A state training agency equips technical colleges, where students still measure machined and cast parts by hand. It is tendering for scanning cells: a six-axis arm that carries a 3D scanner round a workpiece, and a turntable that turns the workpiece in front of it. The cells stand indoors on benches, run a few hours a day and stand idle through long closures. The colleges' own technicians repair them with hand tools. Students work close by, so no cable may hang outside the arm, and the arm must not fall when power fails. Other tools will sometimes replace the scanner.

The control cabinet is a separate lot. It has six 200 V motor outputs, three 24 V brake outputs, and leads that end in one M28 power plug, two M12 plugs and, for the turntable, a 24 V plug of 5.5 x 2.1 mm. The benches are already drilled for M8 bolts, on an 86 mm square for the arm and a 208 x 120 mm rectangle for the turntable, about 600 mm apart.

| Need | Target or limit |
|---|---|
| Volume | 150 cells a year |
| Price, without cabinet | at most EUR 20,000 |
| Payload | 2 kg; 4.17 N m about the wrist's roll and pitch axes, 2.45 N m about the flange's axis |
| Reach, shoulder axis to wrist centre | at least 450 mm |
| Axis speeds, waist to flange | 300, 150, 300, 450, 450, 720°/s |
| Waist travel | at least ±210° |
| Tool interface | ISO 9409-1-31.5-4-M5 |
| One view sent to the host | within 1 s |
| Turntable | 30°/s; within 275 mm square; bears 200 N at 110 mm from its axis |
| Mass, arm with scanner and turntable | at most 35 kg |
| Axis positions kept without power | 12 months |
| Protection | IP30 |

# The design

**What the payload asks of each axis**

The worst case is the arm stretched out level. Two kilograms weigh 19.6 N, so 4.17 N m puts the load 213 mm beyond the wrist centre.

I take an upper arm of 230 mm and a forearm of 270 mm, offset by 50 mm. Reach is 230 + √(270² + 50²) = 505 mm. The wrist need not pass behind the workpiece, because the table turns it. The offset puts the forearm's roll drive above the elbow's gear instead of in front of it.

The payload then loads the shoulder with 19.6 x 0.505 + 4.17 = 14 N m. The links add about 16 N m by estimate, so the shoulder must hold about 30 N m. The elbow needs about 14 N m.

**Fitting the big motors across the arm**

A motor in line with the shoulder gear would stick out sideways by its whole 102 mm. I lay it across the shoulder behind the axis, where it just fills the 102 mm over the cheeks, and drive the gear by a belt. The elbow is built the same way, with the same 100 W servo and size 17 strain wave gear. That saves spare parts and money.

At 1:1 the shoulder would get only 0.32 x 100 x 0.7 = 22 N m. A 24:38 belt raises this to 35, and the gear's own rating of 31 N m then governs. The elbow manages with 1:1 and 22 N m.

The waist only accelerates. Its 82 N m peak on roughly 2 kg m² reaches 300°/s in about 0.13 s.

**Cables inside, so hollow drives**

A cable outside would be simpler, but the brief forbids it. Waist and roll therefore get frameless motors and hat-type gears round cable tubes of 14 and 9 mm bore. At shoulder and elbow the gear sits in one cheek. A hollow stub with a 6005 bearing supports the other, and the harness passes through it. The harness is two looms that plug together under the upper arm's cover.

Under the waist drive the harness coils in a pan in the base, with 355 mm between clamps, and so takes up the turning.

**A waist that turns more than once**

A fixed pin and lug can't give ±180°, let alone ±210°. I put a loose ring between them. The shoulder's lug drags the ring until a pin in the base stops it, at ±244°. At peak torque the ring's urethane buffers see 82 / 0.0416 = 2.0 kN on 7 x 15 mm, or 19 MPa.

**A slim wrist**

The forearm is 68 mm wide, so the 102 mm servo can't lie across it. The pitch motor is built up from a frameless stator, a brake and an encoder kit, 38 mm across and 48 long. It drives a size 11 gear, 80:1, by a 4 mm wide belt on two 24-tooth pulleys. The joint's 10 N m peak pulls 10 / (80 x 0.7) / 0.01146 = 16 N on the belt, against about 40 N that I allow.

Pitch is rated 4.5 N m against 4.17 from the payload and about 0.1 from the wrist itself. Forearm roll has 7.8 against 4.17, and the flange 2.8 against 2.45.

The three brake outputs go to shoulder, elbow and pitch, where gravity acts on the links.

**The scanner as a removable tool**

Two cameras stand 120 mm apart, with a projector between them. All three are screwed to the floor of one milled shell, which keeps them in line. Twelve pictures from each camera make 2 x 12 x 1.024 = 24.6 MB. One USB 2.0 pair carries that in about 0.7 s at 35 MB/s, so the scanner needs a single data pair down the arm. The slip ring sits in the scanner's bracket and plugs into a socket inside the tool flange, so the scanner comes off without opening the arm. The bracket is 13 mm thick, so that the scanner clears the forearm at full pitch.

**The turntable**

A stepper straight under the spindle would save a belt. With a 4:1 belt, however, a 0.9 N m motor gives 0.9 x 4 x 0.7 = 2.5 N m and a quarter of the step. The motor hangs beside the spindle under the deck, inside the plan of the hood. The 200 N rim load tips the spindle with 22 N m. Its two bearings are 34 mm apart and take about 650 N each, little for their size.

**Processes for 150 a year**

Base and shoulder are sand-cast iron: stiff, cheap, and no burden on the shoulder motor. The next three links are sand-cast A356, because iron would weigh 2.7 times as much there. Die-casting tools would not pay at this volume. Sand asks for 1.2° of draft, cores for the hollows, and machined seats. The two seats of each fork are line-bored in one clamping.

Nine of the arm's covers are sintered nylon. A mould for each at, say, EUR 8,000 would add over EUR 50 per cover in the first year. The table's plates, hood and panel are laser cut, and the last two are bent. Gears, servos, bearings, belts and sensors are bought.

**Assembly and repair**

Each hollow drive is built on the bench and goes in as a cartridge. The links follow from the base outward. Upper arm, elbow and wrist each come with a gear, a stub, a motor and a belt. Scanner, looms and most of the covers go on last. Dowels are pressed into the bare links and slide in the gears, so pressing them loads no gear. Belts lie under screwed covers and are tensioned by slots in the motor plates. The cover over the roll joint is in halves and comes off with the forearm in place. A door in the hood reaches the table's belt, motor and board.

A lithium cell under the shoulder cover feeds six encoders at 30 µA: 2.4 Ah / 0.18 mA = 13,300 hours.

**Check against the brief**

- Volume: the processes suit 150 a year.
- Price: not costed; quotes must be added up before release. Sand castings, sintered covers and the shared shoulder and elbow drives serve it.
- Payload: to be tested. On paper it isn't sure, with little to spare. The shoulder holds about 30 of its 31 N m and pitch 4.3 of 4.5, but the links' 16 is an estimate, to be worked out from their weights. The size 11 gears are housed to my drawing, so their maker must confirm the ratings.
- Reach: met, 505 mm against 450.
- Speeds: to be tested. The motors must run at up to 75 x 81 = 6,075 rpm. All six must run faster than their rated speeds, which are about 3,000 to 4,800 rpm, so their makers must confirm this.
- Waist travel: met, ±240° in control against ±210°.
- Tool interface: met, four M5 on 31.5 mm, a 20 mm recess and a 5 mm pin.
- View within 1 s: to be tested; 0.7 s by calculation.
- Turntable: speed to be tested. Plan met, 247 x 244 mm over the door's screws, against 275. For the rim load, the platter is strong enough at 134 MPa, against 240 for 6061-T6, even if only a strip as wide as its hub works. It may dip by 0.5 to 2.4 mm, and the hood's screw heads lie 1.35 mm below it, so the platter must become 5 mm thick, which dips at most 1.2 mm, and then be tested.
- Mass: not shown. 30 kg is a budget; the pieces' weights must be added up.
- Positions: met with a fresh cell, 18 months against 12. Nights off drain it too, so it must be changed after 4,500 hours off.
- IP30: to be tested. The gap round the table's hub is 2 mm.
- Cables: met; none runs outside the arm.
- Power failure: missed. Forearm roll and flange have no brake, so a heavy off-centre tool may turn them. Both need one before release, and the model doesn't have them. Still to be worked out are a brake round each hollow shaft, a longer wrist for the flange's, and how the cabinet's three brake outputs can feed all five: two brakes of 0.3 A on one output would draw 0.6 A through a 0.5 A fuse. The weight of the two new brakes must fit in the 1 N m that the shoulder has to spare, and the flange's also in the 0.2 N m that pitch has. Then the arm must be tested. The servos are bought with brakes that hold at least 0.25 N m, because the shoulder needs 0.19 and the elbow 0.14.
- Bench and cabinet: bolt patterns (86 mm square, 208 x 120 mm) and sockets (M28, two M12, 5.5 x 2.1 mm) met.
- Hand tools: to be tried. Bearings and dowels are pressed in, so drives must be stocked ready built.
- Students close by: open. The laser's class and the moving arm's risks must be assessed.

Two more points remain. At one end of the waist's travel the cable coil bends to about 8 mm radius by estimate, where I would like 10, so the coil and its pan must grow before its life is tested. The low shoulder also limits the upper arm to 80° backward, because the arm would meet the motor's housing at about 85°.

design.py (build123d, millimetres) builds the pieces and their assembly, and ends with product, the parts list, where each made piece names the folder of its shop programs. Its other words: bodies: what moves as one, the first standing still; joins: how the copies of a body hold; joints: a tree, each at 0 in the pose drawn; loose: taken away before the rest moves; flexible: thin and springy; stops: copies that meet at the end of a range; couples: gears, screws, belts and cables; followers: pushed along until they touch; order: each copy with the way it comes from, and how far; show: about six seconds of the product at work; stands: false if it is held, hung or bolted down; mounted: what a wall, door or bench holds; prop: only held or worked on; pushed: stays until it is moved on; yearly: how many are made in a year; spec: the ratings, loads, sizes and flows of such a product; drives: what moves each axis; tools: tool points with their payload; unit: two parts of one bought reducer or screw; harnesses: wires and cables with their ends, holds and runs, cut to length. Part 1 of 5:

FILE: design.py
"""Scanning cell: a six-axis arm with a structured-light scanner, and the turntable that carries the workpiece."""
import math
from collections import defaultdict
from dataclasses import dataclass, replace
from functools import cache

from build123d import *


# ---------------------------------------------------------------- shop standards
PITCH = {2: 0.4, 2.5: 0.45, 3: 0.5, 4: 0.7, 5: 0.8, 6: 1.0, 8: 1.25}
CLEAR = {2: 2.4, 2.5: 2.9, 3: 3.4, 4: 4.5, 5: 5.5, 6: 6.6, 8: 9}
CAP_HEAD = {2: 3.8, 2.5: 4.5, 3: 5.5, 4: 7, 5: 8.5, 6: 10}
COUNTERBORE = {2: 4.3, 2.5: 5, 3: 6, 4: 8}
KEY = {2: 1.5, 2.5: 2, 3: 2.5, 4: 3, 5: 4, 6: 4}
SUNK_HEAD = 2.24  # ISO 10642 head, in diameters
DRAFT = math.tan(math.radians(1.2))
SLIP, PRESS, SHRINK, BEARING_FIT, BOND, SOFT_FIT = 0.04, 0.02, 0.06, 0.01, 0.04, 0.3  # on the diameter
DOWEL_PRESS = {3: 0.03, 5: 0.03, 10: 0.04}  # an H7 hole that grips an ISO 2338 h8 dowel is reamed so far under
LEAD_IN, END_FLOAT = 0.4, 0.5  # the gear locates each joint along its axis, so the support bearing floats
PIN_END_GAP, PIN_SLOT_TRAVEL = 0.5, 0.6  # a dowel stays off its hole's floor; beside a spigot it only clocks, in a radial slot
COVER_WALL, POST_D, POST_FLOOR, POST_ROOT = 2, 9, 2, (12, 3.5)
CAP_HEAD_D, CAP_SUNK, PRY_NOTCH = 7.4, 0.9, (2.5, 5, 0.5)  # the notch lets a blade under a cap's head
UP, DOWN = (Align.CENTER, Align.CENTER, Align.MIN), (Align.CENTER, Align.CENTER, Align.MAX)
X, Y, Z = Vector(1, 0, 0), Vector(0, 1, 0), Vector(0, 0, 1)
FLIP = Rot(180, 0, 0)


@dataclass(frozen=True, eq=False)
class Holes:
    """Like holes. Each place is a mouth, with its z pointing out of the metal."""
    at: list
    d: float
    depth: float
    kind: str = "drilled"  # or "tapped", "reamed"
    through: bool = False
    counterbore: tuple = ()  # diameter, depth
    countersink: float = 0
    fine: float = 0

    @property
    def pitch(self):
        return self.fine or PITCH[self.d]

    @property
    def pilot(self):
        """Diameter and depth of the drill that goes before the tap or reamer."""
        if self.kind == "tapped":
            return self.d - self.pitch, self.depth + (0 if self.through else 3 * self.pitch)
        if self.kind == "reamed":
            return round(self.d - 0.2, 1), self.depth + (0 if self.through else 1.6)
        return self.d, self.depth

    def seats(self, lift=0):
        return [place * Pos(0, 0, lift) for place in self.at]


@dataclass(frozen=True, eq=False)
class PinSlot:
    """Takes a dowel beside a spigot. Its mouth has z out of the metal and x along the spigot's radius."""
    at: Location
    width: float
    depth: float

    def outline(self):
        return self.at * contour([(way * PIN_SLOT_TRAVEL / 2, 0, (self.width + SLIP / 2) / 2) for way in (1, -1)])


@dataclass(frozen=True, eq=False)
class Turned:
    """A stepped round piece along z: from start, each step is (diameter, up to z). Edges that stand out have a lead-in."""
    start: float
    outside: list
    inside: list = ()
    lead: float = LEAD_IN

    @property
    def end(self):
        return self.outside[-1][1]

    def line(self, inner=False):
        steps, way = (self.inside, -1) if inner else (self.outside, 1)
        radii = [-way * 1000, *(d / 2 for d, _ in steps), -way * 1000]
        points, z0 = [], self.start
        for before, r, after, (_, z1) in zip(radii, radii[1:], radii[2:], steps):
            a, b = (min(self.lead, way * (r - other) / 2) for other in (before, after))
            points += [(r - way * a, z0), (r, z0 + a)] if a > 0 else [(r, z0)]
            points += [(r, z1 - b), (r - way * b, z1)] if b > 0 else [(r, z1)]
            z0 = z1
        return points

    def section(self):
        return self.line() + (self.line(True)[::-1] if self.inside else [(0, self.end), (0, self.start)])


def tapped(at, d, depth, through=False, **more):
    return Holes(at, d, depth, "tapped", through, **more)


def clearance(at, d, depth, sunk=0, cone=False):
    return Holes(at, CLEAR[d], depth, through=True, counterbore=(COUNTERBORE[d], sunk) if sunk else (), countersink=round(SUNK_HEAD * d, 2) if cone else 0)


def dowelled(at, d, depth):
    return Holes(at, d - DOWEL_PRESS[d], depth, "reamed", True)


def facing(way, x, y, z):
    """A place on a face that looks that way."""
    return Plane((x, y, z), x_dir=Y if abs(way.X) > 0.5 else X, z_dir=way).location


def on_side(y, points):
    return [facing(Y if y > 0 else -Y, x, y, z) for x, z in points]


def spots(place, points):
    return [place * Pos(u, v) for u, v in points]


def turned(seats, *angles):
    return [seat * Rot(0, 0, angle) for seat, angle in zip(seats, angles)]


def polar(r, angle):
    return r * math.cos(math.radians(angle)), r * math.sin(math.radians(angle))


def ring(place, circle, count, first=0):
    return spots(place, [polar(circle / 2, first + 360 * k / count) for k in range(count)])


def corners(x, y):
    return [(x, y), (-x, y), (-x, -y), (x, -y)]


def level(z):
    return Pos(0, 0, z)


def radial(place, z, r, angle):
    return place * level(z) * Rot(0, 0, angle) * Rot(0, 90, 0) * level(r)


def origin_dot(seat):
    """Two of these stand in line across a joint at its zero."""
    return Holes([seat], 2, 0.8)


# ---------------------------------------------------------------- skeleton; in every link x is forward, y the drive side
SHOULDER_OFFSET, SHOULDER_HEIGHT, UPPER_ARM, ELBOW_OFFSET, FOREARM, HAND = 40, 160, 230, 50, 270, 70
Q1, Q2, Q3, Q4, Q5, Q6 = 37, 26, 65, 0, -34, 7
TABLE_AT, PLATTER_TURN = (-523, -290), 17

BASE = Rot(0, 0, 180)
SHOULDER = BASE * Rot(0, 0, Q1)
UPPER = SHOULDER * Pos(SHOULDER_OFFSET, 0, SHOULDER_HEIGHT) * Rot(0, Q2, 0)
ELBOW = UPPER * Pos(0, 0, UPPER_ARM) * Rot(0, Q3 - 90, 0)
FORE = ELBOW * Pos(0, 0, ELBOW_OFFSET) * Rot(Q4, 0, 0)
WRIST = FORE * Pos(FOREARM, 0, 0) * Rot(0, Q5, 0)
TOOL = WRIST * Pos(HAND, 0, 0) * Rot(Q6, 0, 0)
TABLE = Pos(*TABLE_AT)
PLATTER = TABLE * Rot(0, 0, PLATTER_TURN)

# ---------------------------------------------------------------- bought units
BEARINGS = {"695": (5, 13, 4), "MR117": (7, 11, 3), "6802": (15, 24, 5), "6805": (25, 37, 7), "6004": (20, 42, 12), "6005": (25, 47, 12)}
SEAL_W, SEAL_RIM, CORD = 4, 8, 1.5
SPACER_AF, SPACER_STUD, SPACER_H, CLAMP_POST_H = 5.5, 5, 8, 30
WASHER_M5, DOWEL, SMALL_DOWEL = (10, 5.3, 0, 1), (4, 16), (3, 8)
DIAMOND = (5, 0.02, 1, 30)  # a diamond pin's relieved end: its length, its play, the width of its two lands, the slope of its flanks
CELL_D, CELL_L, CELL_CLIP = 14.5, 50, (12, 3.2, 0.8)  # size AA; its clip's length, foot and wall
LUG_T, LOCK_WASHER, BUSH = 0.8, (8, 4.3, 0, 0.7), (4.2, 9)  # earth lug, DIN 6798 washer, liner of the lead holes
CLAMP_W, CLAMP_T, CLAMP_REACH = 6, 0.8, 4  # P-clamps; the reach is from the screw to the bundle


@dataclass(frozen=True)
class CupGear:
    """Cup-type strain wave unit with crossed roller bearing and input shaft; z = 0 is the flange's seat, the output looks to -z."""
    flange_d: float
    flange_t: float
    bolts: float
    bolt: float
    bolt_count: int
    grip: float
    body_d: float
    length: float
    out_d: float
    out_bolts: float
    out_bolt: float
    out_thread: float
    shaft_d: float
    shaft_end: float
    dowel: tuple  # two of them, between the output screws, carry the torque
    dowel_circle: float
    centre: float = 0  # a dowel of this diameter centres the link on the output
    bore: float = 0
    square: float = 0
    seats: tuple = ()  # steps of the input shaft: diameter, from z

    def bolt_ring(self, place):
        return ring(place, self.bolts, self.bolt_count, 180 / self.bolt_count)

    def out_ring(self, place, web=0):
        return ring(place * level(-self.length - web) * FLIP, self.out_bolts, 6)

    def out_dowels(self, place, web):
        """The h8 dowels are tight in the link, whose holes take an undersize reamer, and slide in the gear's H7 holes."""
        mouth = place * level(-self.length - web) * FLIP
        return [dowelled(at, d, web) for d, at in ((self.dowel[0], ring(mouth, self.dowel_circle, 2, 90)), (self.centre, [mouth])) if d]


GEAR_17 = CupGear(79, 10, 70, 4, 8, 5, 63, 29, 38, 27, 5, 9, 8, 20, (5, 16), 29, centre=10)
GEAR_11 = CupGear(46, 4.5, 40, 2.5, 6, 2, 34, 14, 22, 14, 2.5, 5, 5, 10, SMALL_DOWEL, 16.5, centre=5)
GEAR_11_HOLLOW = CupGear(45, 5, 40, 2.5, 4, 5, 34, 14, 22, 14, 2.5, 5, 9, 22.5, SMALL_DOWEL, 16.5, bore=5, square=34, seats=((8, 8.5), (7 - BOND / 2, 17)))
COVER_BOLTS = 54  # two M3 holes in the size 17 unit and in its stub take the side covers


@dataclass(frozen=True)
class HollowDrive:
    """Hat-type strain wave unit and frameless motor round a cable tube; z = 0 is the hat's brim, the output looks to +z."""
    race_d: float
    race_h: float
    bolts: float
    bolt_count: int
    out_d: float
    height: float
    out_bolts: float
    out_bolt: float
    out_angles: tuple
    hat_d: float
    bearing: str
    bore: float
    track_d: float  # of the outer seal; the wave generator passes freely over it
    stator_d: float
    stator_bore: float
    hub_d: float
    hub_flange: float
    hub_h: float
    hub_sunk: float
    hub_boss: float
    tube_d: float
    tube_bore: float

    can_d = property(lambda s: s.stator_d + 12)
    shaft_d = property(lambda s: BEARINGS[s.bearing][0])
    bearing_d = property(lambda s: BEARINGS[s.bearing][1])
    bearing_w = property(lambda s: BEARINGS[s.bearing][2])
    top = property(lambda s: s.height + s.hub_h)
    lead_r = property(lambda s: s.stator_d / 2 - 3.5)
    head_r = property(lambda s: s.shaft_d / 2 + 8.5)

    def bolt_ring(self, place):
        return ring(place, self.bolts, self.bolt_count, 180 / self.bolt_count)

    def out_ring(self, place):
        return spots(place, [polar(self.out_bolts / 2, a) for a in self.out_angles])


DRIVE_20 = HollowDrive(90, 20, 84, 12, 70, 29, 62, 4, (0, 45, 135, 180, 225, 315), 48, "6805", 19, 22, 60, 37, 75, 2, 7, 0, 5, 16, 14)
DRIVE_14 = HollowDrive(70, 16, 64, 8, 50, 23, 41, 3, (0, 60, 120, 180, 240, 300), 34, "6802", 11, 13, 38, 23, 70, 3, 7, 3, 5, 10, 9)
CAN_FLANGE, CAN_END, CAP_T, CAP_LIP, SPRING_GAP, HUB_SKIRT = 4, -28, 5, 1, 1, 2
WAVE_WASHERS = {DRIVE_20: (4, 0.5, 1.8), DRIVE_14: (3, 0.35, 1.7)}  # waves, strip and free height; they hold each rotor against its wave generator's thrust
STACK, END_TURN, CAN_FLOOR, CAM_W = (-18, -8), 4, -3, 8
CAM_PRESS = {DRIVE_20: 0.04, DRIVE_14: 0.03}  # each rotor shaft is ground so far over the H7 bore of its wave generator (s6, r6)
LINER_WALL = 1
CAP_BACK = CAN_END - CAP_T
CAP_FLOOR = CAP_LIP + SPRING_GAP
HEAD_T, CODE_RING, SHAFT_END, TUBE_END, LEAD_HOLE, HUB_BOSS_D = 1, (-38, -34.5), -38.5, -38.5, 5, 26
HEAD_SOCKETS, CODE_RIM = {DRIVE_20: (4, 8, 3), DRIVE_14: (4, 14, 3)}, 9  # JST SH 6 entered from the side, SH 12 from above
GUARD_H, GUARD_FLOOR, GUARD_WALL, GUARD_GAP, GUARD_EAR, GUARD_MOUTH = 8, 2, 1, 0.5, (6, 3), 12

SERVO_W, SERVO_PILOT, SERVO_BOLTS, SERVO_FLANGE, SERVO_CORNER = 40, 30, 46, 6, 7  # 40 mm frame
SERVO_STATOR, SERVO_BRAKE, SERVO_L, SERVO_SHAFT_D, SERVO_SHAFT = 50, 82, 102, 8, 13
SERVO_SOCKETS = {"power": ((0, -7), (10.4, 5.4, 4.6)), "encoder": ((0, 7), (16.6, 4.6, 3.1))}  # place and size: DF11 2x4 and JST GH 12
SMALL_STATOR_D, SMALL_STATOR_BORE, SMALL_END_TURN, SMALL_ROTOR_BORE = 29, 15, 2, 8  # frameless motors of J5 and J6
FLAT_D, FLAT_PILOT, FLAT_BOLTS, FLAT_SHAFT_D, FLAT_SHAFT = 38, 16, 33.5, 5, 8  # the J5 motor is built here round one of them
FLAT_FRONT, FLAT_STACK, FLAT_SPIGOT, FLAT_CAN, FLAT_CAP, FLAT_BRAKE, FLAT_BACK = -4.5, (-20, -8), -23.5, -25, -29, -43, -48
FLAT_NOTCH, FLAT_DISC, FLAT_CODE = 5, (25, -32.5, -30.5), (14, 4, -45.5, -43.5)
FLAT_SOCKETS = {"in": ((-1, 0), -90), "out": ((7, 0), 0)}  # place and direction of two JST SH 6
FLAT_SOCKET = (4, 8, 3)
STEPPER_W, STEPPER_L, STEPPER_PILOT, STEPPER_BOLTS, STEPPER_FLANGE, STEPPER_SHAFT_D, STEPPER_SHAFT = 57, 56, 38.1, 47.14, 5, 6.35, 18  # NEMA 23


@dataclass(frozen=True)
class Pulley:
    teeth: int
    pitch: float
    bore: float
    width: float = 9
    belt_w: float = 6
    rim: float = 1  # thickness of each flange; a plain pulley has none
    belt_t: float = 1.2

    d = property(lambda s: s.teeth * s.pitch / math.pi - s.pitch / 4)


PULLEY_24, PULLEY_38 = Pulley(24, 3, SERVO_SHAFT_D), Pulley(38, 3, GEAR_17.shaft_d)
PULLEY_WRIST = Pulley(24, 3, FLAT_SHAFT_D, width=5.5, belt_w=4, rim=0.5)  # on the J5 motor; its flanges guide the belt
PULLEY_PLAIN = replace(PULLEY_WRIST, bore=GEAR_11.shaft_d, width=5, rim=0)  # on the J5 gear
PULLEY_20, PULLEY_80 = Pulley(20, 3, STEPPER_SHAFT_D), Pulley(80, 3, 16)
SHAFT_FLAT, SET_SCREW = 0.5, (3, 4)

# ---------------------------------------------------------------- base
BASE_H, DRUM_R, FOOT_W, FOOT_T, FOOT_R = 93, 49.5, 104, 5, 14
LUG_AT, LUG_R, LUG_H, FOOT_BLEND = 43, 10, 9, 3
BOX_BACK, BOX_HALF, BOX_H = -73, 27, 88
BASE_FLOOR, BASE_ROOM_R, LEDGE, BOX_ROOM_HALF, BOX_ROOM_H, BOARD_WALL = 7, 43, (39, 50), 20, 73, -53
BACK_COVER_T, BACK_COVER_H, BACK_COVER_EDGE = 10, (2, 77), 1.5
J1_DRIVE = level(LEDGE[1] + CAN_FLANGE)
J1_BORE = DRIVE_20.race_d + 1
BASE_BOLTS = clearance(spots(level(LUG_H), corners(LUG_AT, LUG_AT)), 8, LUG_H)
BASE_SPOTS = Holes(spots(level(LUG_H), corners(LUG_AT + 0.2, LUG_AT + 0.2)), 19, 1.5, "flat")  # seats for ISO 7089 washers
J1_TAPS = tapped(DRIVE_20.bolt_ring(level(LEDGE[1])), 3, 7)
BACK_TAPS = tapped([facing(-X, BOX_BACK, y, z) for y in (-23.5, 23.5) for z in (8, 71)], 3, 7)
BACK_HOLES = clearance(BACK_TAPS.seats(BACK_COVER_T), 3, BACK_COVER_T, 4)
ROOF_TAP = tapped([Pos(-66, 16, BOX_H)], 3, 7)  # for a user's cable holder; a screw blanks it
BASE_DOT = origin_dot(radial(level(0), BASE_H - 2.5, DRUM_R + 0.1, -45))
PAN_LINE, BOTTOM_SUNK, BOTTOM_T = [(0, 0, 41), (-44, 0, 17)], 2.2, 2  # the harness coils in this pan under the J1 drive
PAN_LIP, PAN_BLEND = (76, 13, 17), 4.5  # with the guard's brim the lip roofs the pan
BOTTOM_LINE = [(15, 15, 30), (-15, 15, 30), (-44, 0, 26), (-15, -15, 30), (15, -15, 30)]
BOTTOM_SCREWS_AT = [(x, way * y) for x, y in ((33, 33), (-59, 15)) for way in (1, -1)]
BOTTOM_SEAT = level(BOTTOM_SUNK) * FLIP
BOTTOM_TAPS = [tapped(spots(BOTTOM_SEAT, BOTTOM_SCREWS_AT[:2]), 3, 5), tapped(spots(BOTTOM_SEAT, BOTTOM_SCREWS_AT[2:]), 3, BASE_FLOOR - BOTTOM_SUNK, True)]
BOTTOM_HOLES = clearance(spots(level(BOTTOM_T), BOTTOM_SCREWS_AT), 3, BOTTOM_T, cone=True)
J1_POST_SPOT = Holes([Pos(-48, -3, LEDGE[0]) * Rot(0, 0, 20) * FLIP], 8, 2, "flat")  # for the post of the harness's first clamp
J1_POST_TAP = tapped(J1_POST_SPOT.seats(-J1_POST_SPOT.depth), 3, 6)
BATTERY_BOARD, BATTERY_BOARD_HOLES, BOARD_T = (38, 30), [(-15, 0), (15, -11)], 1.6
BATTERY_SEAT = facing(-X, BOARD_WALL, 0, 45)
BATTERY_TAPS = tapped(spots(BATTERY_SEAT, BATTERY_BOARD_HOLES), 3, 6)
EARTH_BOSS = (11, 4)  # diameter, height
BASE_EARTH = tapped([facing(-X, BOARD_WALL - EARTH_BOSS[1], -12, 66)], 4, 6)  # faces the socket cover
POWER_THREAD, SIGNAL_THREAD = 28, 12
SOCKETS = {"Power socket": (POWER_THREAD, 0, 53.5), "Signal socket": (SIGNAL_THREAD, -12, 22), "Scanner socket": (SIGNAL_THREAD, 12, 22)}  # thread, y, z
SOCKET_ROOM = {POWER_THREAD: 42, SIGNAL_THREAD: 22}  # for the nut and its box spanner
SOCKET_BORES = [(facing(X, BOX_BACK, y, z), [(SOCKET_ROOM[d], BACK_COVER_T - COVER_WALL), (d + 0.4, BACK_COVER_T)]) for d, y, z in SOCKETS.values()]
COVER_EARTH = tapped([facing(X, BOX_BACK, 0, 13) * Rot(0, 0, 90)], 4, 6)
SOCKET_OUT, SOCKET_IN = 6, 8

# ---------------------------------------------------------------- end stops and zero pins
# J1: a lug under the shoulder drags a ring along, until the ring's two urethane buffers are squeezed between the lug and a pin in the base.
# Each buffer ends in a steel shoe with a seat for the pin. The drive's 82 Nm put 19 MPa on them, and their 54 mm give about 20 degrees of stroke.
LIMIT_PIN_D, J1_LIMIT_PIN, J1_LIMIT_Z = 6, 32, 81.5
DRAG_R, DRAG_BLOCK_R, DRAG_RING_Z, DRAG_BLOCK_Z, DRAG_PLAY = 45.2, 38, (85, 87.8), (78.5, 93.5), 0.4
DRAG_BLOCK_HALF, DRAG_SHOE_AT, DRAG_WINDOW, DRAG_CORNER, DRAG_LUG_HALF, DRAG_LUG_ROOT = 6, 54, 58, 1.6, 8, 2.5
SHOE_L, SHOE_T, SHOE_Z = 8, 6.5, (77.5, 93.5)
DRAG_TRAVEL = 180 - DRAG_SHOE_AT - DRAG_LUG_HALF
J1_LIMIT = DRAG_TRAVEL + 180 - DRAG_SHOE_AT
J1_LIMIT_HOLE = Holes([facing(-X, BOX_BACK, 0, J1_LIMIT_Z)], LIMIT_PIN_D, -BOX_BACK - J1_BORE / 2 + 0.5, "reamed", True)
# J2 and J3: a steel dog is screwed under the stub and bears in a slot of the cheek. Its nose runs in a groove of the hub, with a urethane buffer
# at each end, on which the drive's 70 Nm put 26 MPa. The rear one of J2 is short: it takes that within the 5 degrees that the castings leave.
J2_LIMITS, J3_LIMITS = (-80.5, 123), (-3, 163)
LIMIT_R, LIMIT_ANGLE, GROOVE_W, GROOVE_H, BUFFER_W = 30.5, 270, 9, 12, 8.4
DOG_W, DOG_FOOT, DOG_H, DOG_FOOT_HALF, DOG_HALF = 8, 10, 23, 20, 14
BUFFER_ARCS = {"Buffer": 36, "Short buffer": 11}
J2_BUFFERS, J3_BUFFERS = ("Short buffer", "Buffer"), ("Buffer", "Buffer")
DOG_ARC = (LIMIT_ANGLE - DOG_FOOT_HALF, LIMIT_ANGLE + DOG_FOOT_HALF)
DOG_TAPS = tapped(spots(level(0), [polar(LIMIT_R, angle) for angle in DOG_ARC]), 4, DOG_FOOT, True)
# A 4 mm gauge pin goes through stub and cheek into the hub at J2 = 30 and J3 = 90, a 3 mm one at J5 = 0.
ZERO_D, ZERO_R, ZERO_ANGLE, J2_GAUGED = 4, 29, 90, 30


def cheek_zero(stub):
    return Holes(ring(stub, 2 * ZERO_R, 1, ZERO_ANGLE), ZERO_D, DOG_FOOT, "reamed", True)


def groove_ends(dog_angle, limits, buffers):
    return [dog_angle + limit + way * (DOG_HALF + BUFFER_ARCS[name]) for way, limit, name in zip((-1, 1), limits, buffers)]


# ---------------------------------------------------------------- shoulder
CHEEK_R, CHEEK_IN, CHEEK_OUT, SHOULDER_HALF, SHOULDER_EDGE = 43, 39, 51, 74, 8
J2_AT, J2_MOTOR_AT = (SHOULDER_OFFSET, SHOULDER_HEIGHT), (-20, 121)
SHOULDER_LINE = [(*J2_AT, CHEEK_R), (-32, 178, -30), (-27, 128, 20), (-34, 108, 13), (-5, 145, 50)]
FORK_LINE = [(95, 112, 5), (95, 215, 5), (-60, 215, 5), (-60, 152, 5), (-9.5, 135, -12), (7.5, 117, -12), (23.5, 111, 4)]
DISC_R, DISC_Z, DISC_TOP, DISC_BEVEL, COLLAR_R, COLLAR_Z = 49.5, 94, 112, 7, 37.5, 88
SHOULDER_SEAT = LEDGE[1] + CAN_FLANGE + DRIVE_20.top
FORK_FLOOR, TUNNEL_ROOF, SCREW_FLOOR = 107, 147, 95
MOTOR_GAP, MOTOR_ROOM, MOTOR_ROOM_R, MOTOR_POCKET, MOTOR_POCKET_R = 1.8, 44, 11, 10, 4.5
CHANNEL_LINE, CHANNEL_END = [(9, 105, 4), (9, 115, 4), (-8, 115, 4), (-8, 105, 4)], 13
GEAR_SINK, STUB_SINK, STUB_T, WEB_T, PLATE_T = 7, 2, 5, 8, 4
J2_BELT_ANGLE = math.degrees(math.atan2(J2_AT[1] - J2_MOTOR_AT[1], J2_AT[0] - J2_MOTOR_AT[0]))
J2_GEAR = on_side(CHEEK_OUT - GEAR_SINK, [J2_AT])[0] * Rot(0, 0, 90 - J2_BELT_ANGLE)
J2_STUB = on_side(STUB_SINK - CHEEK_OUT, [J2_AT])[0] * Rot(0, 0, 90 + J2_BELT_ANGLE)
J2_MOTOR = on_side(CHEEK_OUT, [J2_MOTOR_AT])[0]
STUB_D, STUB_PILOT, STUB_BOLTS, STUB_BEARING, STUB_BORE = 70, 48, 57, -24, 19
J1_OUT_FRONT = clearance([p for p in DRIVE_20.out_ring(level(FORK_FLOOR + 20)) if p.position.X > 0], 4, FORK_FLOOR + 20 - SHOULDER_SEAT, FORK_FLOOR + 20 - SCREW_FLOOR)
J1_OUT_REAR = clearance([p for p in DRIVE_20.out_ring(level(TUNNEL_ROOF)) if p.position.X < 0], 4, TUNNEL_ROOF - SHOULDER_SEAT, TUNNEL_ROOF - SCREW_FLOOR)
J1_PIN_AT = [polar(DRIVE_20.out_bolts / 2, 90)]
J1_PIN_HOLE = Holes([p * FLIP for p in spots(level(SHOULDER_SEAT), J1_PIN_AT)], DOWEL[0], 4.5, "reamed")
J2_GEAR_TAPS = tapped(GEAR_17.bolt_ring(J2_GEAR), 4, CHEEK_OUT - GEAR_SINK - CHEEK_IN, True)
J2_STUB_TAPS = tapped(ring(J2_STUB, STUB_BOLTS, 4, 45), 4, CHEEK_OUT - STUB_SINK - CHEEK_IN, True)
J2_PLATE_TAPS = tapped(on_side(CHEEK_OUT, [(-6, 148), (8, 106)]), 4, 7)
J2_PLATE_LINE = [(8, 106, 6), (-6, 148, 5.5), (-32, 178, -34), (-27, 128, 16), (-34, 108, 9)]
SHOULDER_COVER_AT = [(25, 113)]
SHOULDER_COVER_TAPS = [tapped(on_side(way * CHEEK_OUT, SHOULDER_COVER_AT), 3, 6) for way in (1, -1)]
SHOULDER_CLAMP = tapped(turned(on_side(-CHEEK_OUT, [(20, 124)]), 165), 3, 6)
SHOULDER_EARTH = tapped(turned(on_side(-CHEEK_OUT, [(-3, 152)]), -55), 4, 6)
SHOULDER_DOT = origin_dot(radial(level(0), DISC_Z + 2.5, DISC_R, -45))
J2_BELT_OUT = 2  # the pulleys stand out so far that the belt clears the motor plate's screws

# ---------------------------------------------------------------- upper arm
TONGUE_R, TONGUE_HALF, TONGUE_EDGE, FRONT_LEAN = 38, 37, 2.5, 6
PRONG_R, PRONG_IN, PRONG_OUT, UPPER_HALF, UPPER_EDGE, WINDOW_R = 43, 44, 56, 72, 12, 12
J3_AT, J3_MOTOR_AT = (0, UPPER_ARM), (0, 101)


def on_front(z, r):
    """The circle at that height which touches the upper arm's leaning front face."""
    lean = math.radians(FRONT_LEAN)
    return (TONGUE_R - r - z * math.sin(lean)) / math.cos(lean), z, r


UPPER_LINE = [on_front(66, 13), on_front(126, -40), (85, 170, -60), (*J3_AT, PRONG_R), (60, 175, 102), (-5, 96, 23), (9, 76, 22)]
TONGUE_LINE = [(0, 0, TONGUE_R), on_front(90, 10), (-10, 91, 10), (-41, 51, -27)]  # the hollow back clears the J2 motor
WINDOW_LINE = [(55, 123, 14), (55, 290, 14), (-65, 290, 14), (-65, 108, 14), (-8, 110, -19), (15, 124, -10)]
HUB_ROOM_R, NECK_HALF = 32, 32
NECK_LINE = [(19, 45, 7), (16, 70, 7), (8, 90, 7), (-6, 90, 7), (-1.5, 45, 7)]
CABLE_WINDOW_LINE = [(3, 71, 9.5), (3, 90, 9.5)]
J3_GEAR = on_side(PRONG_OUT - GEAR_SINK, [J3_AT])[0]
J3_STUB = on_side(STUB_SINK - PRONG_OUT, [J3_AT])[0]
J3_MOTOR = on_side(PRONG_OUT, [J3_MOTOR_AT])[0]
J2_OUT = on_side(CHEEK_OUT - GEAR_SINK, [(0, 0)])[0]
J2_OUT_HOLES = clearance(GEAR_17.out_ring(J2_OUT, WEB_T), 5, WEB_T)
J2_WEB, J2_BEARING = CHEEK_OUT - GEAR_SINK - GEAR_17.length, STUB_SINK - CHEEK_OUT - STUB_BEARING
J3_GEAR_TAPS = tapped(GEAR_17.bolt_ring(J3_GEAR), 4, PRONG_OUT - GEAR_SINK - PRONG_IN, True)
J3_STUB_TAPS = tapped(ring(J3_STUB, STUB_BOLTS, 4, 45), 4, PRONG_OUT - STUB_SINK - PRONG_IN, True)
J3_PLATE_TAPS = tapped(on_side(PRONG_OUT, [(0, 70), (0, 132)]), 4, 7)
J3_PLATE_LINE, J3_MOTOR_TURN = [(0, 70, 7), (15, 85, 7), (14, 115, 7), (0, 132, 7), (-15, 117, 7), (-13, 88, 7)], Rot(0, 0, -90)
UPPER_COVER_AT = [(19, 65), (0, 152)]
UPPER_COVER_TAPS = [tapped(on_side(way * PRONG_OUT, UPPER_COVER_AT), 3, 6) for way in (1, -1)]
UPPER_CLAMPS = tapped(turned(on_side(-PRONG_OUT, [(17, 76), (-26, 127), (-24, 188)]), 175, 0, -15), 3, 6)
UPPER_EARTH = tapped(turned(on_side(-PRONG_OUT, [(12, 140), (12, 172)]), -150, 165), 4, 6)
J2_HUB = on_side(-TONGUE_HALF, [(0, 0)])[0]
J2_GROOVE, J2_DOWELS = groove_ends(J2_BELT_ANGLE, J2_LIMITS, J2_BUFFERS), GEAR_17.out_dowels(J2_OUT, WEB_T)
J2_ZERO = Holes(ring(J2_HUB, 2 * ZERO_R, 1, J2_BELT_ANGLE + 180 + J2_GAUGED), ZERO_D, 6, "reamed")
STOP_Z, STOP_Y, STOP_D, STOP_H, STOP_STUD = 96, 46, 11, 7, 4
STOP_TAPS = tapped([Pos(on_front(STOP_Z, 0)[0], y, STOP_Z) * Rot(0, 90 - FRONT_LEAN, 0) * level(1) for y in (-STOP_Y, STOP_Y)], 4, 9, True, counterbore=(12, 1.2))

# ---------------------------------------------------------------- elbow
BARREL_R, BARREL_HALF, BLOCK_HALF, BLOCK_CORNER, BLOCK_END = 40, 42.5, 38, 15, 42
RIB_HALF, RIB_TOP = 13, 20
CHIN_LINE, CHIN_END, CHIN_TOP = [(47.5, -7, 3), (47.5, 9, 3), (28, 9, 3), (31, -19, 3)], 50, 11.5
BARREL_TAPS = tapped([radial(facing(-Y, 0, 0, 0), y, BARREL_R + DRAFT * (BARREL_HALF - y + 3), 22) for y in (29.5, 37)], 3, 7)  # for a user's cable holder; screws blank them
ELBOW_BACK, ELBOW_EDGE = -55, 9
NOSE_ROWS = [(57, 15), (66, 19), (75, 31)]  # x, corner radius
NOSE_END = 82
NOSE_MOUTH, NOSE_ROOM, NOSE_HOOK = 61.4, 71.2, 3.5  # the halves of the cover hook together behind the chin
BLOCK_ROOM_R, BLOCK_ROOM_END, BARREL_ROOM_R = 33, 26, 35
J3_OUT = on_side(PRONG_OUT - GEAR_SINK, [(0, 0)])[0]
J3_OUT_HOLES = clearance(GEAR_17.out_ring(J3_OUT, WEB_T), 5, WEB_T)
J3_WEB, J3_BEARING = PRONG_OUT - GEAR_SINK - GEAR_17.length, STUB_SINK - PRONG_OUT - STUB_BEARING
J4_DRIVE = facing(X, BLOCK_END, 0, ELBOW_OFFSET) * Rot(0, 0, 30)
J4_DEPTH = 41
J4_TAPS = tapped(DRIVE_14.bolt_ring(J4_DRIVE * level(-CAN_FLANGE)), 3, 6)
ELBOW_COVER_AT = 28.5
NOSE_TAPS, REAR_TAPS = (tapped([facing(way * X, way * BLOCK_END, y, ELBOW_OFFSET + ELBOW_COVER_AT) for y in (-ELBOW_COVER_AT, ELBOW_COVER_AT)], 3, 6) for way in (1, -1))
ELBOW_BAR = (-38, 41, 6)  # x, z and diameter of the cast bar that the harness is tied to
ELBOW_EARTH = tapped([facing(-X, -BLOCK_END, 0, ELBOW_OFFSET + 26) * Rot(0, 0, 150)], 4, 6)
J3_HUB = on_side(-BARREL_HALF, [(0, 0)])[0]
J3_GROOVE, J3_DOWELS = groove_ends(LIMIT_ANGLE - 90, J3_LIMITS, J3_BUFFERS), GEAR_17.out_dowels(J3_OUT, WEB_T)
J3_ZERO = Holes(ring(J3_HUB, 2 * ZERO_R, 1, ZERO_ANGLE), ZERO_D, 6, "reamed")
NOSE_CAPS, REAR_CAPS = 66, 53.6  # how far out the caps of the two covers lie
NOSE_NOTCH, NOSE_NOTCH_ANGLE = (5.5, 8, 0.5), 45  # opens each cap's seat toward the corner, where its wall would run out thin
NOSE_DOT = origin_dot(facing(-Y, NOSE_ROWS[1][0], -BLOCK_HALF, ELBOW_OFFSET))

# ---------------------------------------------------------------- forearm and wrist
FORE_ROOT, FORE_R, FORE_STEP, FORE_HIGH, FORE_HALF, FORE_EDGE = BLOCK_END + DRIVE_14.height + DRIVE_14.hub_flange, 29, 160, 26, 34, 8
FORE_ROWS = [(90, 29, 29, 28), (105, 29.5, 28.8, 26), (125, 31.5, 27.5, 18), (145, 33.5, 26.2, 10), (FORE_STEP, FORE_HALF, FORE_HIGH, FORE_EDGE)]  # x, half width, half height, corner radius
FORE_IN, FORE_OUT, FORK_ROOT, FORK_R, FORE_WALL, THIN_WALL = 18, 24, 230, 8.5, 4.5, 1.5
RIM_NOTCH, RIM_NOTCH_ANGLE = (4, 4), 50  # to lever the wrist's covers off
SLEEVE_END, FORE_NECK_R, FORE_THROAT_R = BLOCK_END + DRIVE_14.top, FORE_R - 0.1, 22.5
J5_AT, J5_MOTOR_AT, J5_SINK, J5_PLATE_T = (FOREARM, 0), (201, 0), 2, 2
J5_WINDOW_LINE, FORE_DUCT = [(*J5_MOTOR_AT, 21), (181, 1, 9), (179, -8, 8)], (32, 41, 9)
J5_GEAR, J5_STUB, J5_MOTOR = on_side(FORE_OUT - J5_SINK, [J5_AT])[0], on_side(J5_SINK - FORE_OUT, [J5_AT])[0], on_side(FORE_OUT, [J5_MOTOR_AT])[0]
WRIST_STUB_D, WRIST_STUB_PILOT, WRIST_STUB_BOLTS, WRIST_STUB_BEARING, WRIST_STUB_BORE = 38, 25, 32, -10, 11
J5_GEAR_TAPS = tapped(GEAR_11.bolt_ring(J5_GEAR), 2.5, FORE_OUT - J5_SINK - FORE_IN, True)
J5_STUB_TAPS = tapped(ring(J5_STUB, WRIST_STUB_BOLTS, 3), 2.5, FORE_OUT - J5_SINK - FORE_IN, True)
J5_PLATE_TAPS = tapped(on_side(FORE_OUT, [(180, 18), (222, -18)]), 3, 5)
J5_PLATE_LINE = [(222, -17, 6), (213, 12, 11), (180, 17, 6), (189, -12, 11)]
FORE_COVER_AT = [(165.5, 0), (241, 0)]
FORE_COVER_TAPS = [tapped(on_side(way * FORE_OUT, FORE_COVER_AT), 3, 8, True) for way in (1, -1)]
FORE_CLAMPS = tapped(turned(on_side(-FORE_OUT, [(183, 19), (246, 17), (246, -17)]), -70, -90, 90), 3, 6)
FORE_EARTH = tapped(turned(on_side(-FORE_OUT, [(227, 17)]), 180), 4, 6)
FORE_DOT = origin_dot(facing(-Y, NOSE_END + 3, -FORE_R, 0))
J5_ZERO_CHEEK = Holes(ring(J5_STUB, WRIST_STUB_BOLTS, 1, 180), 3, FORE_OUT - J5_SINK - FORE_IN, "reamed", True)
# Six screws and a dowel hold the forearm's flange to the J4 hub, under the nose cover; a key reaches them along the forearm's top and bottom
J4_OUT, FORE_FLANGE, FORE_BOLT_R = facing(X, BLOCK_END, 0, 0), 5, 32
FORE_BOLTS_AT, J4_PIN_AT = [polar(FORE_BOLT_R, middle + step) for middle in (90, 270) for step in (-22, 0, 22)], [(FORE_BOLT_R - 1, 0)]
FORE_BOLTS = clearance(spots(facing(X, FORE_ROOT + FORE_FLANGE, 0, 0), FORE_BOLTS_AT), 3, FORE_FLANGE)
FORE_PIN_HOLE = Holes(spots(facing(X, FORE_ROOT + FORE_FLANGE, 0, 0), J4_PIN_AT), SMALL_DOWEL[0], FORE_FLANGE, "reamed", True)

WRIST_R, WRIST_HALF, WRIST_NOSE, WRIST_BLEND, WRIST_EDGE = 22, 17, 40, 8, 3
WRIST_WEB, WRIST_WEB_T, WRIST_ROOM = FORE_OUT - J5_SINK - GEAR_11.length, 4, 21
J5_OUT = on_side(FORE_OUT - J5_SINK, [(0, 0)])[0]
J5_OUT_HOLES = clearance(GEAR_11.out_ring(J5_OUT, WRIST_WEB_T), 2.5, WRIST_WEB_T)
J5_DOWELS = GEAR_11.out_dowels(J5_OUT, WRIST_WEB_T)
J6_GEAR = facing(-X, WRIST_NOSE + GEAR_11_HOLLOW.flange_t, 0, 0)
J6_FACE = facing(X, WRIST_NOSE, 0, 0)
WRIST_END, J6_PILOT, J6_PILOT_H = 24.5, 31, 2  # the J6 motor housing is the nose from here on
WRIST_FACE = facing(X, WRIST_END, 0, 0)
J6_TAPS = tapped(GEAR_11_HOLLOW.bolt_ring(WRIST_FACE), 2.5, 6)
J5_ZERO = Holes(on_side(-WRIST_HALF, [(-WRIST_STUB_BOLTS / 2, 0)]), 3, 4, "reamed")
J6_STACK, J6_WALL, J6_BACK, J6_DEPTH = (-11.5, -3.5), -14, -18, 21.3  # from the nose's face
J6_CODE_RING, J6_CODE_D, J6_HEAD, J6_HEAD_CUT, J6_LEADS = (-17.5, -15.5), 14, (27, 6), -4, (-2.5, 10)
J6_BOSS_D, J6_BOSS, (_, J6_SEAT, J6_BEARING_W) = 14, -12, BEARINGS["MR117"]  # holds the rotor's rear bearing
J6_HOUSING_BORES = [(level(0), [(J6_PILOT, J6_PILOT_H + 0.2, 0), (SMALL_STATOR_D, -J6_BOSS), (J6_SEAT + BOND, -J6_BACK)]), (level(J6_BACK) * FLIP, [(J6_CODE_D + 1, 2.8)])]
J6_HOUSING_HOLES = clearance(GEAR_11_HOLLOW.bolt_ring(level(0)), 2.5, WRIST_NOSE - WRIST_END)
J6_HEAD_TAPS = tapped(ring(level(J6_BACK) * FLIP, 22, 2), 2, J6_WALL - J6_BACK, True)
J6_DOT = origin_dot(facing(-Y, 0, -WRIST_HALF, -5))
J6_WAYS = Holes(spots(J6_FACE * level(-J6_DEPTH), [(J6_LEADS[0], z) for z in (-8.5, 8.5)]), 10, 16, "flat")  # for the motor's and the encoder's leads
J6_TUBE, J6_TUBE_X, TUBE_BUSH = (4, 3.2), (13.5, 64), (5.5, 3)  # pressed into the wrist up to a shoulder; a bush in the tool flange carries its tip
J6_TUBE_SEAT = Holes([J6_FACE * level(-J6_DEPTH)], J6_TUBE[0] - PRESS, WRIST_NOSE - J6_DEPTH - J6_TUBE_X[0], "flat")  # H7, by an undersize reamer
J6_TUBE_HOLE = Holes(J6_TUBE_SEAT.at, 3.4, 9, through=True)
J6_LEAD_HOLE = Holes(spots(level(J6_BACK) * FLIP, [J6_LEADS]), J6_TUBE_HOLE.d, J6_WALL - J6_BACK, through=True)
GROMMET_X, GROMMET_BORE, GROMMET_W = 10.5, 2.6, 3
# The slip ring belongs to the scanner. Its keyed plug enters a socket in the wrist tube, which ends 6 below the flange's face
SLIP_RING_D, SLIP_RING_L, SLIP_RING_NECK, SLIP_RING_SPIGOT = 8, 11, 1, 3
TOOL_PLUG, TOOL_SOCKET_L = (2.4, 3), 7

# ---------------------------------------------------------------- tool flange (ISO 9409-1-31.5-4-M5) and scanner
FLANGE_D, FLANGE_T, FLANGE_RECESS, FLANGE_BOLTS, FLANGE_PIN = 40, 12, (20, 8.5), 31.5, (5, 10)  # the recess is 6 deep over its screw heads
FLANGE = facing(X, 0, 0, 0)
FLANGE_TAPS = tapped(ring(level(0), FLANGE_BOLTS, 4, 45), 5, FLANGE_T, True)
FLANGE_PIN_HOLE = Holes(ring(level(0), FLANGE_BOLTS, 1), FLANGE_PIN[0], 7, "reamed")
FLANGE_SCREWS = clearance(ring(level(-FLANGE_RECESS[1]), GEAR_11_HOLLOW.out_bolts, 6), 2.5, FLANGE_T - 1 - FLANGE_RECESS[1])
FLANGE_DOWELS = GEAR_11_HOLLOW.out_dowels(level(1 - FLANGE_T - GEAR_11_HOLLOW.length) * FLIP, FLANGE_SCREWS.depth)
FLANGE_DOT = origin_dot(radial(level(0), 3 - FLANGE_T, FLANGE_D / 2, -90))
BRACKET_T, BRACKET_SPIGOT, BRACKET_WAY = 13, 3, (9, -2.5)  # so thick that the scanner clears the forearm at J5 = 120
BRACKET_LINE = [(11, 11, 8), (-11, 11, 8), (-42, -10, 7), (-11, -11, 8), (11, -11, 8), (42, -10, 7)]
SCANNER_L, SCANNER_W, SCANNER_H, SCANNER_R, SCANNER_DROP = 180, 27, 24, 7, 10
SCANNER = TOOL * Pos(BRACKET_T + SCANNER_W / 2, 0, -SCANNER_DROP - SCANNER_H / 2) * Rot(0, 0, 90)  # x along the bar, y toward the flange
WINDOW_T, LID_T, SHELL_FLOOR, SHELL_WALL, SHELL_BACK, SHELL_END, SHELL_CORNER = 2, 2, 5, 2, 6, 9, 4.5
SHELL_TOP, BASELINE, LENS_D, PROJECTOR_D = SCANNER_H - LID_T, 120, 10, 8
SCANNER_BOARD, SCANNER_BOARD_Z, SCANNER_BOARD_HOLES, SHELL_RIB = (112, 16), 13, [(-29, -4.5), (29, -4.5)], (24, 34)
ROOM_Y = (SHELL_WALL - SHELL_BACK) / 2
SCANNER_BOLTS, CAMERA_SIZE, PROJECTOR_SIZE, OPTIC_H, OPTIC_EAR = 42, (13, 13), (24, 12), 7.5, (5, 2.5)
BRACKET_SCREWS = clearance(ring(level(BRACKET_T), FLANGE_BOLTS, 4, 45), 5, BRACKET_T, cone=True)
BRACKET_PIN_SLOT = PinSlot(FLANGE_PIN_HOLE.at[0] * FLIP, FLANGE_PIN[0], 5)
BRACKET_EARS = clearance(spots(level(BRACKET_T), [(x, -SCANNER_DROP) for x in (-SCANNER_BOLTS, SCANNER_BOLTS)]), 4, BRACKET_T)
SLIP_RING_TOP = J6_TUBE_X[1] + SLIP_RING_NECK + SLIP_RING_L - HAND
BRACKET_SEAT = Holes([level(-BRACKET_SPIGOT) * FLIP], SLIP_RING_D + 0.1, BRACKET_SPIGOT + SLIP_RING_TOP + 0.5, "flat")

BRACKET_HOLE = Holes(spots(level(BRACKET_T), [(0, BRACKET_WAY[1])]), BRACKET_WAY[0], BRACKET_T - SLIP_RING_TOP, "flat")
BRACKET_SET = tapped([facing(Y, 0, 19, 3)], 3, 16, True, counterbore=(4, 8))
SHELL_TAPS = tapped([facing(Y, x, SCANNER_W / 2, SCANNER_H / 2) for x in (-SCANNER_BOLTS, SCANNER_BOLTS)], 4, SHELL_BACK, True)
SHELL_WAY = Holes([facing(Y, 0, SCANNER_W / 2, 18.5)], LEAD_HOLE, SHELL_BACK, through=True)
SHELL_NOTCH = 3  # lets the wires out with their plug on
LENS_HOLES = Holes(spots(level(SHELL_FLOOR), [(-BASELINE / 2, 0), (BASELINE / 2, 0)]), LENS_D, SHELL_FLOOR - WINDOW_T, "reamed", True)
PROJECTOR_HOLE = Holes([level(SHELL_FLOOR)], PROJECTOR_D, SHELL_FLOOR - WINDOW_T, "reamed", True)
CAMERA_EARS, PROJECTOR_EARS = ([(way * (length + OPTIC_EAR[0]) / 2, 0) for way in (1, -1)] for length, _ in (CAMERA_SIZE, PROJECTOR_SIZE))
OPTIC_TAPS = tapped([*(ear for seat in LENS_HOLES.at for ear in spots(seat, CAMERA_EARS)), *spots(PROJECTOR_HOLE.at[0], PROJECTOR_EARS)], 2, SHELL_FLOOR - WINDOW_T, True)
WINDOW_RINGS, WINDOW_RING_D, ENGRAVED = [(71, -3), (79, -3)], 6, 0.3
SCANNER_BOARD_SEAT = Pos(0, ROOM_Y + 1, SCANNER_BOARD_Z)
SCANNER_BOARD_TAPS = tapped(spots(SCANNER_BOARD_SEAT, SCANNER_BOARD_HOLES), 2.5, 5.5)
LID_AT = [(x * (SCANNER_L - SHELL_END - 1) / 2, 0) for x in (-1, 1)]
LID_TAPS, LID_HOLES = tapped(spots(level(SHELL_TOP), LID_AT), 3, 7), clearance(spots(level(LID_T), LID_AT), 3, LID_T, cone=True)

# ---------------------------------------------------------------- turntable
PEDESTAL_W, PEDESTAL_H, SHEET_T, BEND_R, HOOD_BOTTOM, SEAM = 244, 128, 1.5, 1.5, 1, 0.2
DECK_W, DECK_T, DECK_R, COLUMN_D, COLUMN_AT = 238, 6, 4, 20, 104
DECK_TOP = PEDESTAL_H - SHEET_T
DECK_Z = DECK_TOP - DECK_T
PLATTER_D, PLATTER_T, PLATTER_Z, HUB_D, HUB_SPIGOT = 240, 4, 131, 48, 12
PLATTER_TOP = PLATTER_Z + PLATTER_T
POST_FOOT, POST_COLLAR, POST_SHANK, POST_BOLTS = (48, 3), (31, 8), (15, 50), 40  # diameter, up to z
STAGE_D, STAGE_T = 44, 3  # any workpiece lies on this disc; a nest can take its place
WORK_L, WORK_W, WORK_H, WORK_REBATE, WORK_SLOPE = 112, 80, 30, (26, 12), (18, 14)
HOUSING_D, HOUSING_FLANGE, HOUSING_BOLTS, HOUSING_PILOT, HOUSING_Z, HOUSING_T = 58, 80, 68, 56, 76, 6
SPINDLE_TOP, SPINDLE_END, NUT, TABLE_PULLEY_Z = 122, 44, (20, 1, 32, 9.6), 46
STEPPER_AT, STEPPER_Z, STEPPER_PLATE_W, STEPPER_PLATE_T, HANGER_AT, HANGER_D = (75.5, 0), 62, 84, 5, 34, 10
SENSOR_AT, SENSOR, MAGNET = (-70, 0), (8, 30), (6, 2)
HOOD_SCREWS_AT = corners(70, 70)  # under the platter
DOOR, DOOR_Z, DOOR_LAP, DOOR_R, CLINCH_NUT = (170, 58), 82, 12, 4, (6.3, 1.5, 4.2, 1.4)  # reaches belt, motor and board from behind; head and shank of its nuts
DOOR_SCREWS_AT = corners(DOOR[0] / 2 + DOOR_LAP / 2 + 1, DOOR[1] / 2 - DOOR_R)
DOOR_SEAT = facing(Y, 0, PEDESTAL_W / 2, DOOR_Z)
PANEL_X, PANEL_W, PANEL_H, PANEL_FOOT, PANEL_NOTCH = 0, 124, 40, 16, (92, 41)
PANEL_Y = DECK_W / 2
PANEL_SCREWS_AT = [(PANEL_X + x, PANEL_Y - 10.5) for x in (-57, 57)]
SWITCH_AT, SWITCH_CUT, JACK_AT, JACK_D, USB_AT, USB_CUT = (PANEL_X - 31, 26), (19.2, 13), (PANEL_X - 8, 26), 8.2, (PANEL_X + 22, 21), (14, 13)
SWITCH_DEPTH, SWITCH_TABS, JACK_L = 11, 7, 13
TABLE_BOARD, TABLE_BOARD_HOLES = (60, 80), [(-26, -36), (26, -36), (-26, 18), (26, 18)]
TABLE_BOARD_SEAT = Pos(USB_AT[0] - 10, PANEL_Y - SHEET_T - 1 - TABLE_BOARD[1] / 2, DECK_T)
FLOOR_HOLES = [clearance(spots(FLIP, corners(COLUMN_AT, COLUMN_AT)), 6, DECK_T, cone=True),
               tapped(spots(TABLE_BOARD_SEAT, TABLE_BOARD_HOLES), 3, DECK_T, True),
               tapped(spots(level(DECK_T), PANEL_SCREWS_AT), 3, DECK_T, True),
               tapped(spots(level(DECK_T), corners(COLUMN_AT, 60)), 8, DECK_T, True)]  # the bench's bolts come from below
DECK_HOLES = [clearance(spots(level(DECK_T), corners(COLUMN_AT, COLUMN_AT)), 6, DECK_T, cone=True),
              clearance(spots(Pos(*STEPPER_AT, DECK_T), corners(HANGER_AT, HANGER_AT)), 4, DECK_T, cone=True),
              tapped(ring(level(DECK_T), HOUSING_BOLTS, 4), 4, DECK_T, True),
              tapped(spots(level(DECK_T), HOOD_SCREWS_AT), 3, DECK_T, True),
              tapped([Pos(*SENSOR_AT, DECK_T)], SENSOR[0], DECK_T, True, fine=1)]
STEPPER_TAPS = tapped(spots(level(STEPPER_PLATE_T), corners(STEPPER_BOLTS / 2, STEPPER_BOLTS / 2)), 4, STEPPER_PLATE_T, True)
PLATTER_HOLES = [Holes([level(PLATTER_T)], HUB_SPIGOT, PLATTER_T, "reamed", True), clearance(ring(level(PLATTER_T), POST_BOLTS, 4), 3, PLATTER_T),
                 Holes([Rot(0, 0, -PLATTER_TURN) * Pos(*SENSOR_AT) * FLIP], MAGNET[0] + 0.1, MAGNET[1], "flat"),
                 PLATTER_SCREWS := clearance(ring(level(PLATTER_T), POST_BOLTS, 4, 45), 3, PLATTER_T, cone=True),  # under the post's foot
                 PLATTER_PIN_HOLE := Holes(ring(level(PLATTER_T), POST_BOLTS, 1, 20), SMALL_DOWEL[0], PLATTER_T, "reamed", True)]

# ---------------------------------------------------------------- turned pieces
STUB = Turned(STUB_BEARING, [(BEARINGS["6005"][0] + BEARING_FIT, STUB_BEARING + BEARINGS["6005"][2]), (30, -5), (STUB_PILOT - SLIP, 0), (STUB_D, STUB_T)], [(STUB_BORE, STUB_T)], 0.8)
STUB_HOLES = [clearance(ring(level(STUB_T), STUB_BOLTS, 4, 45), 4, STUB_T), tapped(ring(level(STUB_T), COVER_BOLTS, 2), 3, STUB_T, True),
              clearance(ring(level(STUB_T), 2 * ZERO_R, 1, ZERO_ANGLE), ZERO_D, STUB_T), CELL_TAP := tapped([Pos(0, -21, STUB_T), Pos(9, 15, STUB_T)], 3, 7),
              DOG_HOLES := clearance(DOG_TAPS.seats(STUB_T), 4, STUB_T)]
CELL_BOARD, CELL_BOARD_HOLE = (20, 18), (-6, -5)
WRIST_STUB = Turned(WRIST_STUB_BEARING, [(BEARINGS["6802"][0] + BEARING_FIT, WRIST_STUB_BEARING + BEARINGS["6802"][2]), (17.5, -3), (WRIST_STUB_PILOT - SLIP, 0), (WRIST_STUB_D, J5_SINK)], [(WRIST_STUB_BORE, J5_SINK)])
WRIST_STUB_HOLES = [clearance(ring(level(J5_SINK), WRIST_STUB_BOLTS, 3), 2.5, J5_SINK), clearance(ring(level(J5_SINK), WRIST_STUB_BOLTS, 1, 180), 3, J5_SINK)]
TOOL_FLANGE = Turned(-FLANGE_T, [(FLANGE_D, 0)], [(GEAR_11_HOLLOW.out_d, 1 - FLANGE_T), (TUBE_BUSH[0], -FLANGE_RECESS[1]), (FLANGE_RECESS[0], 0)])
WRIST_TUBE = Turned(J6_TUBE_X[0], [(J6_TUBE[0] + BEARING_FIT, J6_TUBE_X[1])], [(J6_TUBE[1], J6_TUBE_X[1])], 0.1)
SMALL_LINER_H = SMALL_END_TURN + 0.5
_, FLAT_SEAT, FLAT_BEARING_W = BEARINGS["695"]
J5_CAN = Turned(FLAT_CAN, [(FLAT_D, 0), (FLAT_PILOT, 1.5)],
                [(SMALL_STATOR_D, FLAT_STACK[1] + SMALL_LINER_H), (SMALL_STATOR_D - 3, FLAT_FRONT), (FLAT_SEAT - BEARING_FIT, FLAT_FRONT + FLAT_BEARING_W), (10, 1.5)], 0.3)
FLAT_TAPS, FLAT_TIE_TAPS = tapped(ring(level(0), FLAT_BOLTS, 2, 90), 2.5, 5), tapped(ring(level(FLAT_CAN) * FLIP, FLAT_BOLTS, 3), 2, 7.5)
J5_CAP = Turned(FLAT_CAP, [(FLAT_D, FLAT_CAN), (SMALL_STATOR_D - SLIP, FLAT_SPIGOT)], [(FLAT_SEAT + BOND, FLAT_SPIGOT)], 0.3)
J5_CAP_HOLES = clearance(FLAT_TIE_TAPS.seats(FLAT_CAN - FLAT_CAP), 2, FLAT_CAN - FLAT_CAP)
J5_SHAFT = Turned(FLAT_CODE[2], [(FLAT_CODE[1] - BOND, FLAT_CODE[3]), (FLAT_SHAFT_D - BOND / 2, FLAT_SPIGOT), (7, FLAT_STACK[0] - 1), (SMALL_ROTOR_BORE - BOND, FLAT_STACK[1] + 1),
                                 (9, FLAT_FRONT - 1), (7, FLAT_FRONT), (FLAT_SHAFT_D - BOND / 2, FLAT_SHAFT)], lead=0.2)
J5_SHAFT_FLATS = [(FLAT_CODE[3], FLAT_CAP), (2.5, FLAT_SHAFT)]  # for the brake disc and the pulley
FLAT_ENCODER_TAPS = tapped(ring(level(FLAT_BRAKE) * FLIP, 22, 2, 45), 2, 4)
COLUMN = Turned(DECK_T, [(COLUMN_D, DECK_Z)])
HANGER = Turned(STEPPER_Z, [(HANGER_D, DECK_Z)])
COLUMN_TAPS, HANGER_TAPS = (tapped([level(t.end), level(t.start) * FLIP], d, depth) for t, d, depth in ((COLUMN, 6, 12), (HANGER, 4, 9)))
(LOWER_JOURNAL, LOWER_SEAT, LOWER_W), (UPPER_JOURNAL, UPPER_SEAT, UPPER_W) = BEARINGS["6004"], BEARINGS["6005"]
HOUSING = Turned(HOUSING_Z, [(HOUSING_D, DECK_Z - HOUSING_T), (HOUSING_FLANGE, DECK_Z), (HOUSING_PILOT - 0.3, SPINDLE_TOP)],
                 [(LOWER_SEAT - BEARING_FIT, HOUSING_Z + LOWER_W), (37, SPINDLE_TOP - UPPER_W), (UPPER_SEAT - BEARING_FIT, SPINDLE_TOP)])
HOUSING_HOLES = [clearance(ring(level(DECK_Z), HOUSING_BOLTS, 4), 4, HOUSING_T)]
SPINDLE_THREAD = (HOUSING_Z - 14, HOUSING_Z + 2)
SPINDLE = Turned(SPINDLE_END, [(PULLEY_80.bore - SLIP, SPINDLE_THREAD[0]), (LOWER_JOURNAL - BEARING_FIT, SPINDLE_TOP - UPPER_W), (UPPER_JOURNAL + BEARING_FIT, SPINDLE_TOP),
                               (30, PLATTER_Z - 6), (HUB_D, PLATTER_Z), (HUB_SPIGOT - SLIP, PLATTER_Z + 2)], lead=0.3)
SPINDLE_FLAT = SPINDLE_END + 13
SPINDLE_TAPS = tapped(ring(level(PLATTER_Z), POST_BOLTS, 8), 3, 6, True)
SPINDLE_PIN_HOLE = dowelled(PLATTER_PIN_HOLE.seats(PLATTER_Z - PLATTER_T), SMALL_DOWEL[0], SPINDLE_TAPS.depth)
POST = Turned(-1.5, [(HUB_SPIGOT - SLIP, 0), POST_FOOT, POST_COLLAR, POST_SHANK])
POST_HOLES = [clearance(ring(level(POST_FOOT[1]), POST_BOLTS, 4), 3, POST_FOOT[1], cone=True), tapped([level(POST.end)], 4, 11)]
STAGE_HOLE = clearance([level(STAGE_T)], 4, STAGE_T, cone=True)


def liner(outer, hole, end_turn, height):
    """An insulating cup over a stator's inner end turns; its rim, at z = 0, is the stator's shoulder."""
    return Turned(0, [(outer - SLIP, height)], [(outer - 2 * LINER_WALL, end_turn), (hole, height)], 0.2)


def drive_liner(d):
    return liner(d.stator_d, d.stator_bore - 2, END_TURN + 0.2, CAN_FLOOR - STACK[1])


SMALL_LINER = liner(SMALL_STATOR_D, J6_BOSS_D + 0.2, SMALL_END_TURN, SMALL_LINER_H)
SMALL_LINER_HOLE = Holes(spots(level(SMALL_LINER_H), [J6_LEADS]), J6_LEAD_HOLE.d, SMALL_LINER_H - SMALL_END_TURN, through=True)
